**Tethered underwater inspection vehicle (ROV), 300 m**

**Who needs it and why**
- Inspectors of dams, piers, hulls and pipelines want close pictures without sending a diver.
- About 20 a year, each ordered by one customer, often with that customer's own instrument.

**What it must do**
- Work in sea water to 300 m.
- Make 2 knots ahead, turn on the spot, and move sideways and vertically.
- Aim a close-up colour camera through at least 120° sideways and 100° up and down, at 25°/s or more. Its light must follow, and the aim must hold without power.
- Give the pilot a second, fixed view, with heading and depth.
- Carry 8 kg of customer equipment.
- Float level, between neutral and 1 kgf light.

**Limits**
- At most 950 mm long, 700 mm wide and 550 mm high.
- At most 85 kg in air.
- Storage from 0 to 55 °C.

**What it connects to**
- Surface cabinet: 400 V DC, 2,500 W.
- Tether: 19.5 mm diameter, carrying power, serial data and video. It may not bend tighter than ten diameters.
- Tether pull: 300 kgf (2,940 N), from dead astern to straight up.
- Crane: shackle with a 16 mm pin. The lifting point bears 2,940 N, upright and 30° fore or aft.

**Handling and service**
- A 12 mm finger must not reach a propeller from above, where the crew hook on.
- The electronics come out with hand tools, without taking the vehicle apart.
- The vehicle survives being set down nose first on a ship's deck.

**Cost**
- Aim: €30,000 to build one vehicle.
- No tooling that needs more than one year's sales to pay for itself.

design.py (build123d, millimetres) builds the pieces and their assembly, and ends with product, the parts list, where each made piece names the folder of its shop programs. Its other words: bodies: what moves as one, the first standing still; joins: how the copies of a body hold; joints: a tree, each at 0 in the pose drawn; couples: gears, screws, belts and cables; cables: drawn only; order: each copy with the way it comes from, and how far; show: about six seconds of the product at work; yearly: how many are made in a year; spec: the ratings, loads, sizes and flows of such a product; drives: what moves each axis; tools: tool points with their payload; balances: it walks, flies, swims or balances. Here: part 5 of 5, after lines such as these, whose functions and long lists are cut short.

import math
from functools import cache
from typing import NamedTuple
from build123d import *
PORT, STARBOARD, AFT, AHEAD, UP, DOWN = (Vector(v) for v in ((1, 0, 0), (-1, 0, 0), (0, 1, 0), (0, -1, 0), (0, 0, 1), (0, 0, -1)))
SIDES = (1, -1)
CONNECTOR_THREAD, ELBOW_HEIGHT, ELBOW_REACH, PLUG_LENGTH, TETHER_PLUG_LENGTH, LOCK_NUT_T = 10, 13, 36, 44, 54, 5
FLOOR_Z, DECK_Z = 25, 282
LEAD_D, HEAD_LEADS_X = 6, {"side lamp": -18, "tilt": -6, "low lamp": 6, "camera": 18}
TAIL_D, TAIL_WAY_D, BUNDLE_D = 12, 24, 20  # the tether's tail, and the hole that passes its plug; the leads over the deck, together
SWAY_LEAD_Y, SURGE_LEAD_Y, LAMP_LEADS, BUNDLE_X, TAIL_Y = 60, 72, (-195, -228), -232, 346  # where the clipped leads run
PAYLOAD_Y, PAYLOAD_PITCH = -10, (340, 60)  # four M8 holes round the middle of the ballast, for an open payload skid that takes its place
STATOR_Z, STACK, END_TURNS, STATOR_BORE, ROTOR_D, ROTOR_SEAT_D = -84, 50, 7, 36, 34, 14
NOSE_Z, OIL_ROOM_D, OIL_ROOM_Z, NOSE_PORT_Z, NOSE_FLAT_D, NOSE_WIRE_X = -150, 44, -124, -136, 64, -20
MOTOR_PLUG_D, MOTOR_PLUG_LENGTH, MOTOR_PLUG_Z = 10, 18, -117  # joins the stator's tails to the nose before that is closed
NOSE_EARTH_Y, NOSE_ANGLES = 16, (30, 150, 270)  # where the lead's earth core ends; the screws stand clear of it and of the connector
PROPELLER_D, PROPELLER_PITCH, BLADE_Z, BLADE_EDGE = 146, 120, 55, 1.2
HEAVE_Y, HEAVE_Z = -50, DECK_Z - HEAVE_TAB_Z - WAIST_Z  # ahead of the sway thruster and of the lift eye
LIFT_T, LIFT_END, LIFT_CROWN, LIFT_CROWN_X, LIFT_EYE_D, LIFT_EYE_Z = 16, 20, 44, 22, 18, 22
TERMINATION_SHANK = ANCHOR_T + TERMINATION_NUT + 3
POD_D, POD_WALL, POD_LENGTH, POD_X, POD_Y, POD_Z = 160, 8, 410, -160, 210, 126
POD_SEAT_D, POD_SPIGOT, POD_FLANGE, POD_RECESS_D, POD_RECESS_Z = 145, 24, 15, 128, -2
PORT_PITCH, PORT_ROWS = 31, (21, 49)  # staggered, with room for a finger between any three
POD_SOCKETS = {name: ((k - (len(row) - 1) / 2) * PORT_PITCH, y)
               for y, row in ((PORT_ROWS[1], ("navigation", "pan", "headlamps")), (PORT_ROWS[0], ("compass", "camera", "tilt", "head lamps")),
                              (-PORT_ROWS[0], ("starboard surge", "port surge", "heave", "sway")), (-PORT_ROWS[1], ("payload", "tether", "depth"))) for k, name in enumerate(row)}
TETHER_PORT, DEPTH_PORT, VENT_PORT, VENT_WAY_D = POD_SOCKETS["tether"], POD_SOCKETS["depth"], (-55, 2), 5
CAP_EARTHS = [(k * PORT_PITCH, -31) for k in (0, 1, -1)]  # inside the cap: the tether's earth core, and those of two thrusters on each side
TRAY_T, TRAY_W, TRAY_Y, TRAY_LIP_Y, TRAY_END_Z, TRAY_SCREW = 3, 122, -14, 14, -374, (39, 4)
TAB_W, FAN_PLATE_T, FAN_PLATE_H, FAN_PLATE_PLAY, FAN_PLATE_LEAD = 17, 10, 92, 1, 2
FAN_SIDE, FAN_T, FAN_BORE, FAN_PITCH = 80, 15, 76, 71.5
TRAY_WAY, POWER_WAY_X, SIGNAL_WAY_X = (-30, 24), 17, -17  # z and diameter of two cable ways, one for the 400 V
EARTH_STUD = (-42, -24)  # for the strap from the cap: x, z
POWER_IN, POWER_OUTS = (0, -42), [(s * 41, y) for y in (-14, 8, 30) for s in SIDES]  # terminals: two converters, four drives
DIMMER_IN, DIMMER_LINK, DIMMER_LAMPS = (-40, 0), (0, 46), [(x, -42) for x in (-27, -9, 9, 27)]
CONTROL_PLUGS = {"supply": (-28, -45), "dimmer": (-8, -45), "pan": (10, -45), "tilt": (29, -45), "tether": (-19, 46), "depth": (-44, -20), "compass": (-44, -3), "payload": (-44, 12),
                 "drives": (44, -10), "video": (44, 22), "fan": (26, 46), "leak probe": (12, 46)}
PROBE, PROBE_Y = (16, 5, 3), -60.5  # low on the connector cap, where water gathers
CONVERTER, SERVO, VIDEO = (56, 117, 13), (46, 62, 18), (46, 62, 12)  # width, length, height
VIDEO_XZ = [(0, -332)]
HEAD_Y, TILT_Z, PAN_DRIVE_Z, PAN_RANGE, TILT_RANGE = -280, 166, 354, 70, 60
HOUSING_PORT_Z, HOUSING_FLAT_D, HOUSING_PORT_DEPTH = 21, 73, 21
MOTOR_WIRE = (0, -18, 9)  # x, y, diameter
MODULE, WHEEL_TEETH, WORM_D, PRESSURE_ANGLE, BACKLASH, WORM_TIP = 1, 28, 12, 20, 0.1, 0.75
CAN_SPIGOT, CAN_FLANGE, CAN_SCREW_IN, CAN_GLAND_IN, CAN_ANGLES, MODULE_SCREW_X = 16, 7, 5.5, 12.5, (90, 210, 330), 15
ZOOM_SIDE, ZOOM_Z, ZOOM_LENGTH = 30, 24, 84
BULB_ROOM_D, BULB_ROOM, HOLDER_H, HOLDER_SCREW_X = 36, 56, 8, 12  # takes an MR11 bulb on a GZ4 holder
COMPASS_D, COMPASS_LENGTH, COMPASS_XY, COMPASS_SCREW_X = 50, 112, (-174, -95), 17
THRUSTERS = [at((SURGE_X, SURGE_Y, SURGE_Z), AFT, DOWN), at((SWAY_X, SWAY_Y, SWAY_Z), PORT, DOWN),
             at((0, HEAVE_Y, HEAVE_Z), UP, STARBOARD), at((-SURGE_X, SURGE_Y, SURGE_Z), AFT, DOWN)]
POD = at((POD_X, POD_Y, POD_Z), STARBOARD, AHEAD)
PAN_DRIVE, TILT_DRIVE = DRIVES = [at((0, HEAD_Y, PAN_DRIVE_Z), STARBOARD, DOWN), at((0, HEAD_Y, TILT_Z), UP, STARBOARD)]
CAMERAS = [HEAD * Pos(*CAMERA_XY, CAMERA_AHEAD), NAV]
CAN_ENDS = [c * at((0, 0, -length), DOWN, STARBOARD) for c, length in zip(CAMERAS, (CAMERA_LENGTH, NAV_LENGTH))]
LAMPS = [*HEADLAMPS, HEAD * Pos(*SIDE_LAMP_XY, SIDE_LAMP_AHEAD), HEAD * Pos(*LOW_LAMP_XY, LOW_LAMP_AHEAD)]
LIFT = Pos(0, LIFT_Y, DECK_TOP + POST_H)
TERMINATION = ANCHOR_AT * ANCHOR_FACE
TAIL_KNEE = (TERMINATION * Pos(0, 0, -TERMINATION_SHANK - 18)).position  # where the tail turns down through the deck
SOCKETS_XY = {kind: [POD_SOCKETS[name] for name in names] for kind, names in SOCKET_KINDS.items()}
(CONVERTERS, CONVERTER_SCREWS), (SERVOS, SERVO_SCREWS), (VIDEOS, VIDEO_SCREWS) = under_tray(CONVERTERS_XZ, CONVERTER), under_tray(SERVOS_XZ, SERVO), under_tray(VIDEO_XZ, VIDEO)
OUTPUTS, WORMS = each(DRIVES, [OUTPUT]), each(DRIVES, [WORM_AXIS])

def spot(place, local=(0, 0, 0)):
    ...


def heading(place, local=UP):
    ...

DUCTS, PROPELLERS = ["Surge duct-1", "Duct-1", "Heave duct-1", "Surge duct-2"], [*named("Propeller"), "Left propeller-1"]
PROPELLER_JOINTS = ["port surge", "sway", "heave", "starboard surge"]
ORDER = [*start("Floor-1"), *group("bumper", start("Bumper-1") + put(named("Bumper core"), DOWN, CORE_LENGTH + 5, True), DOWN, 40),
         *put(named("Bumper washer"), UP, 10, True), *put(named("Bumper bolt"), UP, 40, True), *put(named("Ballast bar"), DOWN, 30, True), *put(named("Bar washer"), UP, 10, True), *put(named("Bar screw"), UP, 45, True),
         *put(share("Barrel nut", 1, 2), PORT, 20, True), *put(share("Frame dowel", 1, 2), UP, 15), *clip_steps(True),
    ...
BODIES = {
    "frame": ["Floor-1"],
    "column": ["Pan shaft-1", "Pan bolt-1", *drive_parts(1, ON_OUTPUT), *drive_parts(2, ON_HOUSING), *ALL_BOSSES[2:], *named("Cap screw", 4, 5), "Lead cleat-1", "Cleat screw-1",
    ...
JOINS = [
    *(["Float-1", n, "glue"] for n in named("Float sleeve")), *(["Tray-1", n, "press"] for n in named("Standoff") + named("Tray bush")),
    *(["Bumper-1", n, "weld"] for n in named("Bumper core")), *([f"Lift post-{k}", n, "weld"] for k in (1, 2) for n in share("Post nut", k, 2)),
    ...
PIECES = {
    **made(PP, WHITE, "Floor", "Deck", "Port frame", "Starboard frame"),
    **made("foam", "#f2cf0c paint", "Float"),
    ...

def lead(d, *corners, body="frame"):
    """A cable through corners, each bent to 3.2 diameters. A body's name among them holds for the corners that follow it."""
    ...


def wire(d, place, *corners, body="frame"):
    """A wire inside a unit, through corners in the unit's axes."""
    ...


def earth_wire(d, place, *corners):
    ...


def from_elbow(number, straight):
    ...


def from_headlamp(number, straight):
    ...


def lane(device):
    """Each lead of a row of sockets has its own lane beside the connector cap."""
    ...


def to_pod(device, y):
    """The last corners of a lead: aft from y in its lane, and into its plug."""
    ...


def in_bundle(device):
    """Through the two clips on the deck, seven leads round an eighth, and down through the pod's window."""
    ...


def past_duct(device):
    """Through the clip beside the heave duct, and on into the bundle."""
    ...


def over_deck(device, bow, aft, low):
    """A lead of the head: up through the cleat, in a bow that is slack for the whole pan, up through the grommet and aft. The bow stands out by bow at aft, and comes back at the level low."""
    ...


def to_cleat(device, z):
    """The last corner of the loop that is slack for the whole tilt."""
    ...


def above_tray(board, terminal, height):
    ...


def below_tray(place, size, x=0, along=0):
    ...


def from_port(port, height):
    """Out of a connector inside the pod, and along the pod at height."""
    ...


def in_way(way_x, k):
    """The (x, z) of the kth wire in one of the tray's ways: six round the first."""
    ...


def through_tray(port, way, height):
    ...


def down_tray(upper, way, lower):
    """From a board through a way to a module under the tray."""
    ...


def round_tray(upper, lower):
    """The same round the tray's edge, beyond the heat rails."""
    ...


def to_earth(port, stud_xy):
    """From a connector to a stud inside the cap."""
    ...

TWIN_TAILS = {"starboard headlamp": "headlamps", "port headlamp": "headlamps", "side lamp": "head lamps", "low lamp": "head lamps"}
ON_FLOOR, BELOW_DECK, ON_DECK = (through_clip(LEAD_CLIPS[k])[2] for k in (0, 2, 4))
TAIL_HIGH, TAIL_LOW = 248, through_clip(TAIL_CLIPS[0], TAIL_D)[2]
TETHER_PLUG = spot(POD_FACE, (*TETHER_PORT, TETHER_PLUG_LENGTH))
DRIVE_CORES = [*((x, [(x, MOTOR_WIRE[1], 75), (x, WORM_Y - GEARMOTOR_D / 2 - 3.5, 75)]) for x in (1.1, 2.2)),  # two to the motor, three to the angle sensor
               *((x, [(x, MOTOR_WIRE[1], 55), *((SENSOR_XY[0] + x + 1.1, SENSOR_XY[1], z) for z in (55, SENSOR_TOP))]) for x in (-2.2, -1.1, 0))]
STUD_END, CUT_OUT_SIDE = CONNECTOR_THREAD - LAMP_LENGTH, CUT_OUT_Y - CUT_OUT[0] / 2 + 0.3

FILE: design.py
LAMP_CORES = [[(0, -2, STUD_END), (0, -2, -BULB_ROOM)], [(-1.5, 1, STUD_END), (-1.5, 1, STUD_END + 3.3), (-1.5, CUT_OUT_SIDE, STUD_END + 3.3)],
              [(1.5, CUT_OUT_SIDE, STUD_END + 3), (1.5, 2, STUD_END + 3), (1.5, 2, -BULB_ROOM)]]  # the bulb in series with its thermal protector
FAN_LEAD_Z = TRAY_END_Z - FAN_PLATE_T - FAN_T / 2
SERVO_OF = dict(zip(("heave", "starboard surge", "sway", "port surge"), SERVOS))

# Supply rails
#   400 V DC, 6.25 A: surface cabinet > tether connector > power board, where each outlet has its fuse. The pilot's stop button, or the cabinet's
#     insulation monitor, opens its contactor and so cuts every drive; the control board stops them too, one second after the link is lost.
#   24 V, 4 A time-lag fuse: converter 1 > control board, which makes one 5 V for itself and another for what is outboard. Each 24 V branch that leaves it has a resettable fuse.
#   24 V, 16 A: converter 2 > dimmer board, where each lamp has a 5 A time-lag fuse.
#   Both 24 V rails and the drives' RS485 are isolated from the 400 V. Each drive limits its motor's current and trips on overload.
#   The tether's two signal pairs share its plug with the 400 V, so both are isolated from the 24 V side; its RS485 pair is also clamped and current-limited.
# Earth: tether > its own stud in the connector cap. From the cap a strap goes to the tray, a core in each thruster's lead to its nose and stator,
#   and serrated washers to the tubes and the far cap. The same cores put the thrusters under the pod's anode.
# Loads, each by a moulded lead from the connector cap
#   4 thruster motors (1.1 A; 1.7 A peak, which each drive holds to 1.3 A) with their Hall sensors: one servo drive each, on an RS485 line that stays inside the pod.
#   Pan and tilt motors (0.35 A, 0.6 A peak): the control board's two H-bridges; their angle sensors: its analogue inputs. The worms need no brakes.
#   4 lamps (3.1 A), two to a twin-tail plug: the dimmer board's four transistors. The sea cools them; in air each one's thermal protector opens.
#   2 cameras: the video switch, which feeds them, drives the tether's video pair, and passes on the control board's RS485 line for zoom, focus and lasers.
#   Compass, and the blanked payload socket (24 V, 1 A): an RS485 line of their own. Depth sensor: a 16-bit converter. Leak probe, thermistor, fan: the control board.
CABLES = [
    lead(TAIL_D, spot(TERMINATION, (0, 0, -TERMINATION_SHANK)), TAIL_KNEE, (0, TAIL_KNEE.Y, TAIL_HIGH), (0, TAIL_Y, TAIL_HIGH), (0, TAIL_Y, TAIL_LOW),
         (TETHER_PLUG[0] - 40, TAIL_Y, TAIL_LOW), (TETHER_PLUG[0] - 40, *TETHER_PLUG[1:]), TETHER_PLUG),
    lead(LEAD_D, *from_elbow(1, 45), (105, SURGE_LEAD_Y, BELOW_DECK), (-100, SURGE_LEAD_Y, BELOW_DECK), (-170, 40, 200), (lane("port surge"), 30, 150), *to_pod("port surge", 70)),
    lead(LEAD_D, *from_elbow(2, 20), (-40, SWAY_LEAD_Y, ON_FLOOR), (-215, SWAY_LEAD_Y, ON_FLOOR), *to_pod("sway", 90)),
    lead(LEAD_D, *from_elbow(3, 40), (lane("heave"), HEAVE_Y, POD_Z - PORT_ROWS[0]), *to_pod("heave", 60)[1:]),
    lead(LEAD_D, *from_elbow(4, 60), (lane("starboard surge"), 5, 190), *to_pod("starboard surge", 40)),
    lead(LEAD_D, *from_elbow(5, 30), (45, -180, 350), (-45, -180, 345), *past_duct("pan")),
    lead(LEAD_D, *from_elbow(8, 10), (-150, -335, 386), (-135, -100, 356), *in_bundle("navigation")),
    lead(LEAD_D, (*COMPASS_XY, DECK_Z + PLUG_LENGTH), (*COMPASS_XY, 372), *in_bundle("compass")),
    lead(LEAD_D, *from_headlamp(1, 26), (200, LAMP_LEADS[0], ON_DECK), (-100, LAMP_LEADS[0], ON_DECK), (-200, -112, 316), *in_bundle("port headlamp")),
    lead(LEAD_D, *from_headlamp(2, 26), (LAMP_LEADS[1], -40, BELOW_DECK), (LAMP_LEADS[1], 45, BELOW_DECK), (LAMP_LEADS[1], 70, POD_Z + PORT_ROWS[1]), *to_pod("starboard headlamp", 135)),
    lead(LEAD_D, from_elbow(6, 0)[0], *over_deck("tilt", -56, 24, 256), body="column"),
    lead(LEAD_D, *from_elbow(7, 36), (92, -184, 232), (80, -186, 160), "column", to_cleat("camera", 160), *over_deck("camera", 62, 8, 268), body="head"),
    lead(LEAD_D, *from_elbow(9, 36), (-60, -210, 100), "column", to_cleat("side lamp", 150), *over_deck("side lamp", -62, 8, 268), body="head"),
    lead(LEAD_D, *from_elbow(10, 36), (62, -172, 146), (46, -186, 102), "column", to_cleat("low lamp", 135), *over_deck("low lamp", 56, 24, 256), body="head"),
    # Inside the thrusters, drives, cameras and lamps
    *(wire(3, t, (NOSE_FLAT_D / 2 - CONNECTOR_THREAD, 0, NOSE_PORT_Z), (NOSE_WIRE_X + 1.5, 0, NOSE_PORT_Z), (NOSE_WIRE_X + 1.5, 0, MOTOR_PLUG_Z)) for t in THRUSTERS),
    *(wire(3, t, (NOSE_WIRE_X, 0, MOTOR_PLUG_Z + MOTOR_PLUG_LENGTH), (NOSE_WIRE_X - 1.5, 0, STATOR_Z - END_TURNS)) for t in THRUSTERS),
    *(earth_wire(1.5, t, *first, (0, NOSE_EARTH_Y, NOSE_PORT_Z), (0, NOSE_EARTH_Y, OIL_ROOM_Z - 5)) for t in THRUSTERS
      for first in ([(NOSE_FLAT_D / 2 - CONNECTOR_THREAD, 3, NOSE_PORT_Z), (10, 3, NOSE_PORT_Z)], [(NOSE_WIRE_X + 1.5, 2.5, z) for z in (MOTOR_PLUG_Z, NOSE_PORT_Z)])),
    *(wire(1, drive, (x, CONNECTOR_THREAD - HOUSING_FLAT_D / 2, HOUSING_PORT_Z), (x, MOTOR_WIRE[1], HOUSING_PORT_Z), *rest, body=body)
      for drive, body in zip(DRIVES, ("frame", "column")) for x, rest in DRIVE_CORES),
    *(wire(4, end, (0, 0, CAN_FLANGE - CONNECTOR_THREAD), (0, 0, -CAN_SPIGOT - gap), body=body) for end, gap, body in zip(CAN_ENDS, (ZOOM_Z, 6), ("head", "frame"))),
    *(wire(1, lamp, *core, body=body) for lamp, body in zip(LAMPS, ("frame", "frame", "head", "head")) for core in LAMP_CORES),
    # Inside the pod
    earth_wire(2, POD, *to_earth(TETHER_PORT, CAP_EARTHS[0])),
    *(earth_wire(1.5, POD, *to_earth(port, CAP_EARTHS[1 if port[0] > 0 else 2])) for port in SOCKETS_XY["Thruster socket"]),
    earth_wire(1.5, POD, (*CAP_EARTHS[2], POD_RECESS_Z - 5), (*CAP_EARTHS[2], EARTH_STUD[1]), (EARTH_STUD[0], CAP_EARTHS[2][1], EARTH_STUD[1]), (EARTH_STUD[0], TRAY_Y - 5, EARTH_STUD[1])),
    wire(3, POD, *through_tray(TETHER_PORT, in_way(POWER_WAY_X, 0), 28), *above_tray(0, POWER_IN, 28)),
    *(wire(2, POD, *down_tray(above_tray(0, terminal, 24), in_way(POWER_WAY_X, k), below_tray(place, size, 0, 4)))
      for k, (terminal, (place, size)) in enumerate(zip(POWER_OUTS, [*((c, CONVERTER) for c in CONVERTERS), *((s, SERVO) for s in SERVOS)]), 1)),
    *(wire(3, POD, *from_port(POD_SOCKETS[name], -46), *below_tray(servo, SERVO, -8, 14)) for name, servo in SERVO_OF.items()),
    *(wire(2, POD, *through_tray(POD_SOCKETS[name], in_way(SIGNAL_WAY_X, k), 30), *above_tray(2, CONTROL_PLUGS[name], 30)) for k, name in ((0, "tether"), (3, "payload"))),
    *(wire(1.2, POD, *through_tray((DEPTH_PORT[0] + s, DEPTH_PORT[1]), in_way(SIGNAL_WAY_X, k), 34), *above_tray(2, (CONTROL_PLUGS["depth"][0], CONTROL_PLUGS["depth"][1] + s), 34 + s)) for k, s in zip((1, 6), SIDES)),
    *(wire(2.5, POD, *down_tray(above_tray(1, (DIMMER_IN[0], DIMMER_IN[1] + 2.5 * s), 30), in_way(SIGNAL_WAY_X, k), below_tray(CONVERTERS[1], CONVERTER, 2.5 * s, 30))) for k, s in zip((4, 5), SIDES)),
    wire(2, POD, *down_tray(above_tray(2, CONTROL_PLUGS["supply"], 32), in_way(SIGNAL_WAY_X, 2), below_tray(CONVERTERS[0], CONVERTER, 0, 30))),
    *(wire(1.2, POD, (s, PROBE_Y, POD_RECESS_Z - PROBE[2]), *((x, y, s - 356) for x, y in ((s, PROBE_Y), (-38, -50), (-64, -24), (-64, 4), (-50, 22))),
           *above_tray(2, (CONTROL_PLUGS["leak probe"][0] + s, CONTROL_PLUGS["leak probe"][1]), 22 + s)) for s in SIDES),
    wire(2, POD, *from_port(TETHER_PORT, -52), *below_tray(VIDEOS[0], VIDEO, 0, 12)),
    *(wire(2, POD, *from_port(POD_SOCKETS[socket], 36), *above_tray(1, terminal, 36)) for socket, terminal in zip(TWIN_TAILS.values(), DIMMER_LAMPS)),
    *(wire(3, POD, *from_port(POD_SOCKETS[name], 42), *above_tray(2, CONTROL_PLUGS[name], 42)) for name in ("pan", "tilt", "compass")),
    *(wire(2, POD, *from_port(POD_SOCKETS[name], 38), (52, 30, z + 40), (64, 12, z), (64, -26, z), (50, -40, z), *below_tray(VIDEOS[0], VIDEO, 12, z - VIDEO_XZ[0][1]))
      for name, z in (("camera", -342), ("navigation", -349))),
    *(wire(1.2, POD, *above_tray(2, (CONTROL_PLUGS["fan"][0] + s, CONTROL_PLUGS["fan"][1]), 30)[::-1],
           *((18 + s, y, z) for y, z in ((54, TRAY_END_Z + 8), (54, FAN_LEAD_Z), (FAN_SIDE / 2, FAN_LEAD_Z)))) for s in SIDES),
    wire(2, POD, *above_tray(1, DIMMER_LINK, 16)[::-1], *above_tray(2, CONTROL_PLUGS["dimmer"], 16)),
    wire(2, POD, *round_tray(above_tray(2, CONTROL_PLUGS["drives"], 18), below_tray(SERVOS[2], SERVO, 0, -14))),
    wire(2, POD, *round_tray(above_tray(2, CONTROL_PLUGS["video"], 18), below_tray(VIDEOS[0], VIDEO, 12, 6))),
    *(wire(2, POD, *below_tray(SERVOS[a], SERVO, 12, -8)[::-1], *below_tray(SERVOS[b], SERVO, 12, -16)) for a, b in ((2, 3), (3, 1), (1, 0))),
]

TETHER_PULL, THRUST = 2940, 98  # newtons; a propeller gives its thrust at about 1,650 rpm and 1.3 N m
LIFT_SWING = 30  # degrees off the vertical, under a crane
TETHER_RISES = 0, 45, 90  # degrees over dead astern

product = {
    "name": "Inspection ROV, 300 m class",
    "yearly": 20,
    "pieces": PIECES,
    "bodies": BODIES,
    "joins": JOINS,
    "joints": [
        {"name": "pan", "type": "hinge", "on": "frame", "moves": "column", "at": spot(PAN_DRIVE), "axis": heading(OUTPUTS[0]), "range": [-PAN_RANGE, PAN_RANGE]},
        {"name": "tilt", "type": "hinge", "on": "column", "moves": "head", "at": spot(TILT_DRIVE), "axis": heading(OUTPUTS[1]), "range": [-TILT_RANGE, TILT_RANGE]},
        {"name": "pan worm", "type": "hinge", "on": "frame", "moves": "pan worm", "at": spot(WORMS[0]), "axis": heading(WORMS[0])},
        {"name": "tilt worm", "type": "hinge", "on": "column", "moves": "tilt worm", "at": spot(WORMS[1]), "axis": heading(WORMS[1])},
        *({"name": name, "type": "hinge", "on": "frame", "moves": f"{name} propeller", "at": spot(t), "axis": heading(t)} for name, t in zip(PROPELLER_JOINTS, THRUSTERS)),
    ],
    "couples": [{"follows": f"{axis} worm", "drive": axis, "ratio": -WHEEL_TEETH, "between": [f"Worm-{k}", f"Worm wheel-{k}"]} for k, axis in enumerate(("pan", "tilt"), 1)],
    "drives": [
        *({"joint": axis, "by": [f"Gearmotor-{k}", f"Gearmotor shaft-{k}"], "rated": 3, "peak": 6, "speed": 30, "brake": False} for k, axis in enumerate(("pan", "tilt"), 1)),
        *({"joint": name, "by": [f"Stator-{k}", f"Rotor-{k}"], "rated": 1.6, "peak": 2.4, "speed": 12000, "brake": False} for k, name in enumerate(PROPELLER_JOINTS, 1)),
    ],
    "tools": [{"on": "Floor-1", "at": [0, PAYLOAD_Y, FLOOR_Z], "payload_kg": 8}, {"on": "Camera port-1", "at": spot(CAMERAS[0]), "payload_kg": 0}],
    "balances": True,
    "cables": CABLES,
    "order": ORDER,
    "show": [
        {"light": True, "seconds": 0.4},
        {"move": {"heave": 1080, "tilt": -40}, "seconds": 1.2},
        {"move": {"port surge": 1440, "starboard surge": -1440, "pan": 60, "tilt": -15}, "seconds": 1.6},
        {"move": {"sway": 1440, "pan": -60, "tilt": 35}, "seconds": 2},
        {"move": {"port surge": 2880, "starboard surge": -2880, "heave": 0, "pan": 0, "tilt": 0}, "seconds": 1.4},
    ],
    "spec": {"size": [600, 900, 484], "grams": 65000, "volts": 400, "watts": 2500, "ip": 68,
             "loads": [*({"on": "Lift bridge-1", "newtons": TETHER_PULL, "way": heading(Rot(-swing, 0, 0)), "at": spot(LIFT, (0, 0, LIFT_EYE_Z + LIFT_EYE_D / 2))} for swing in (0, LIFT_SWING)),
                       *({"on": "Tether anchor-1", "newtons": TETHER_PULL, "way": heading(Rot(rise, 0, 0), AFT), "at": spot(TERMINATION)} for rise in TETHER_RISES),
                       *({"on": copy, "newtons": THRUST, "way": heading(t, DOWN), "at": spot(t, (0, 0, BLADE_Z))} for copy, t in zip(PROPELLERS, THRUSTERS))]},
}
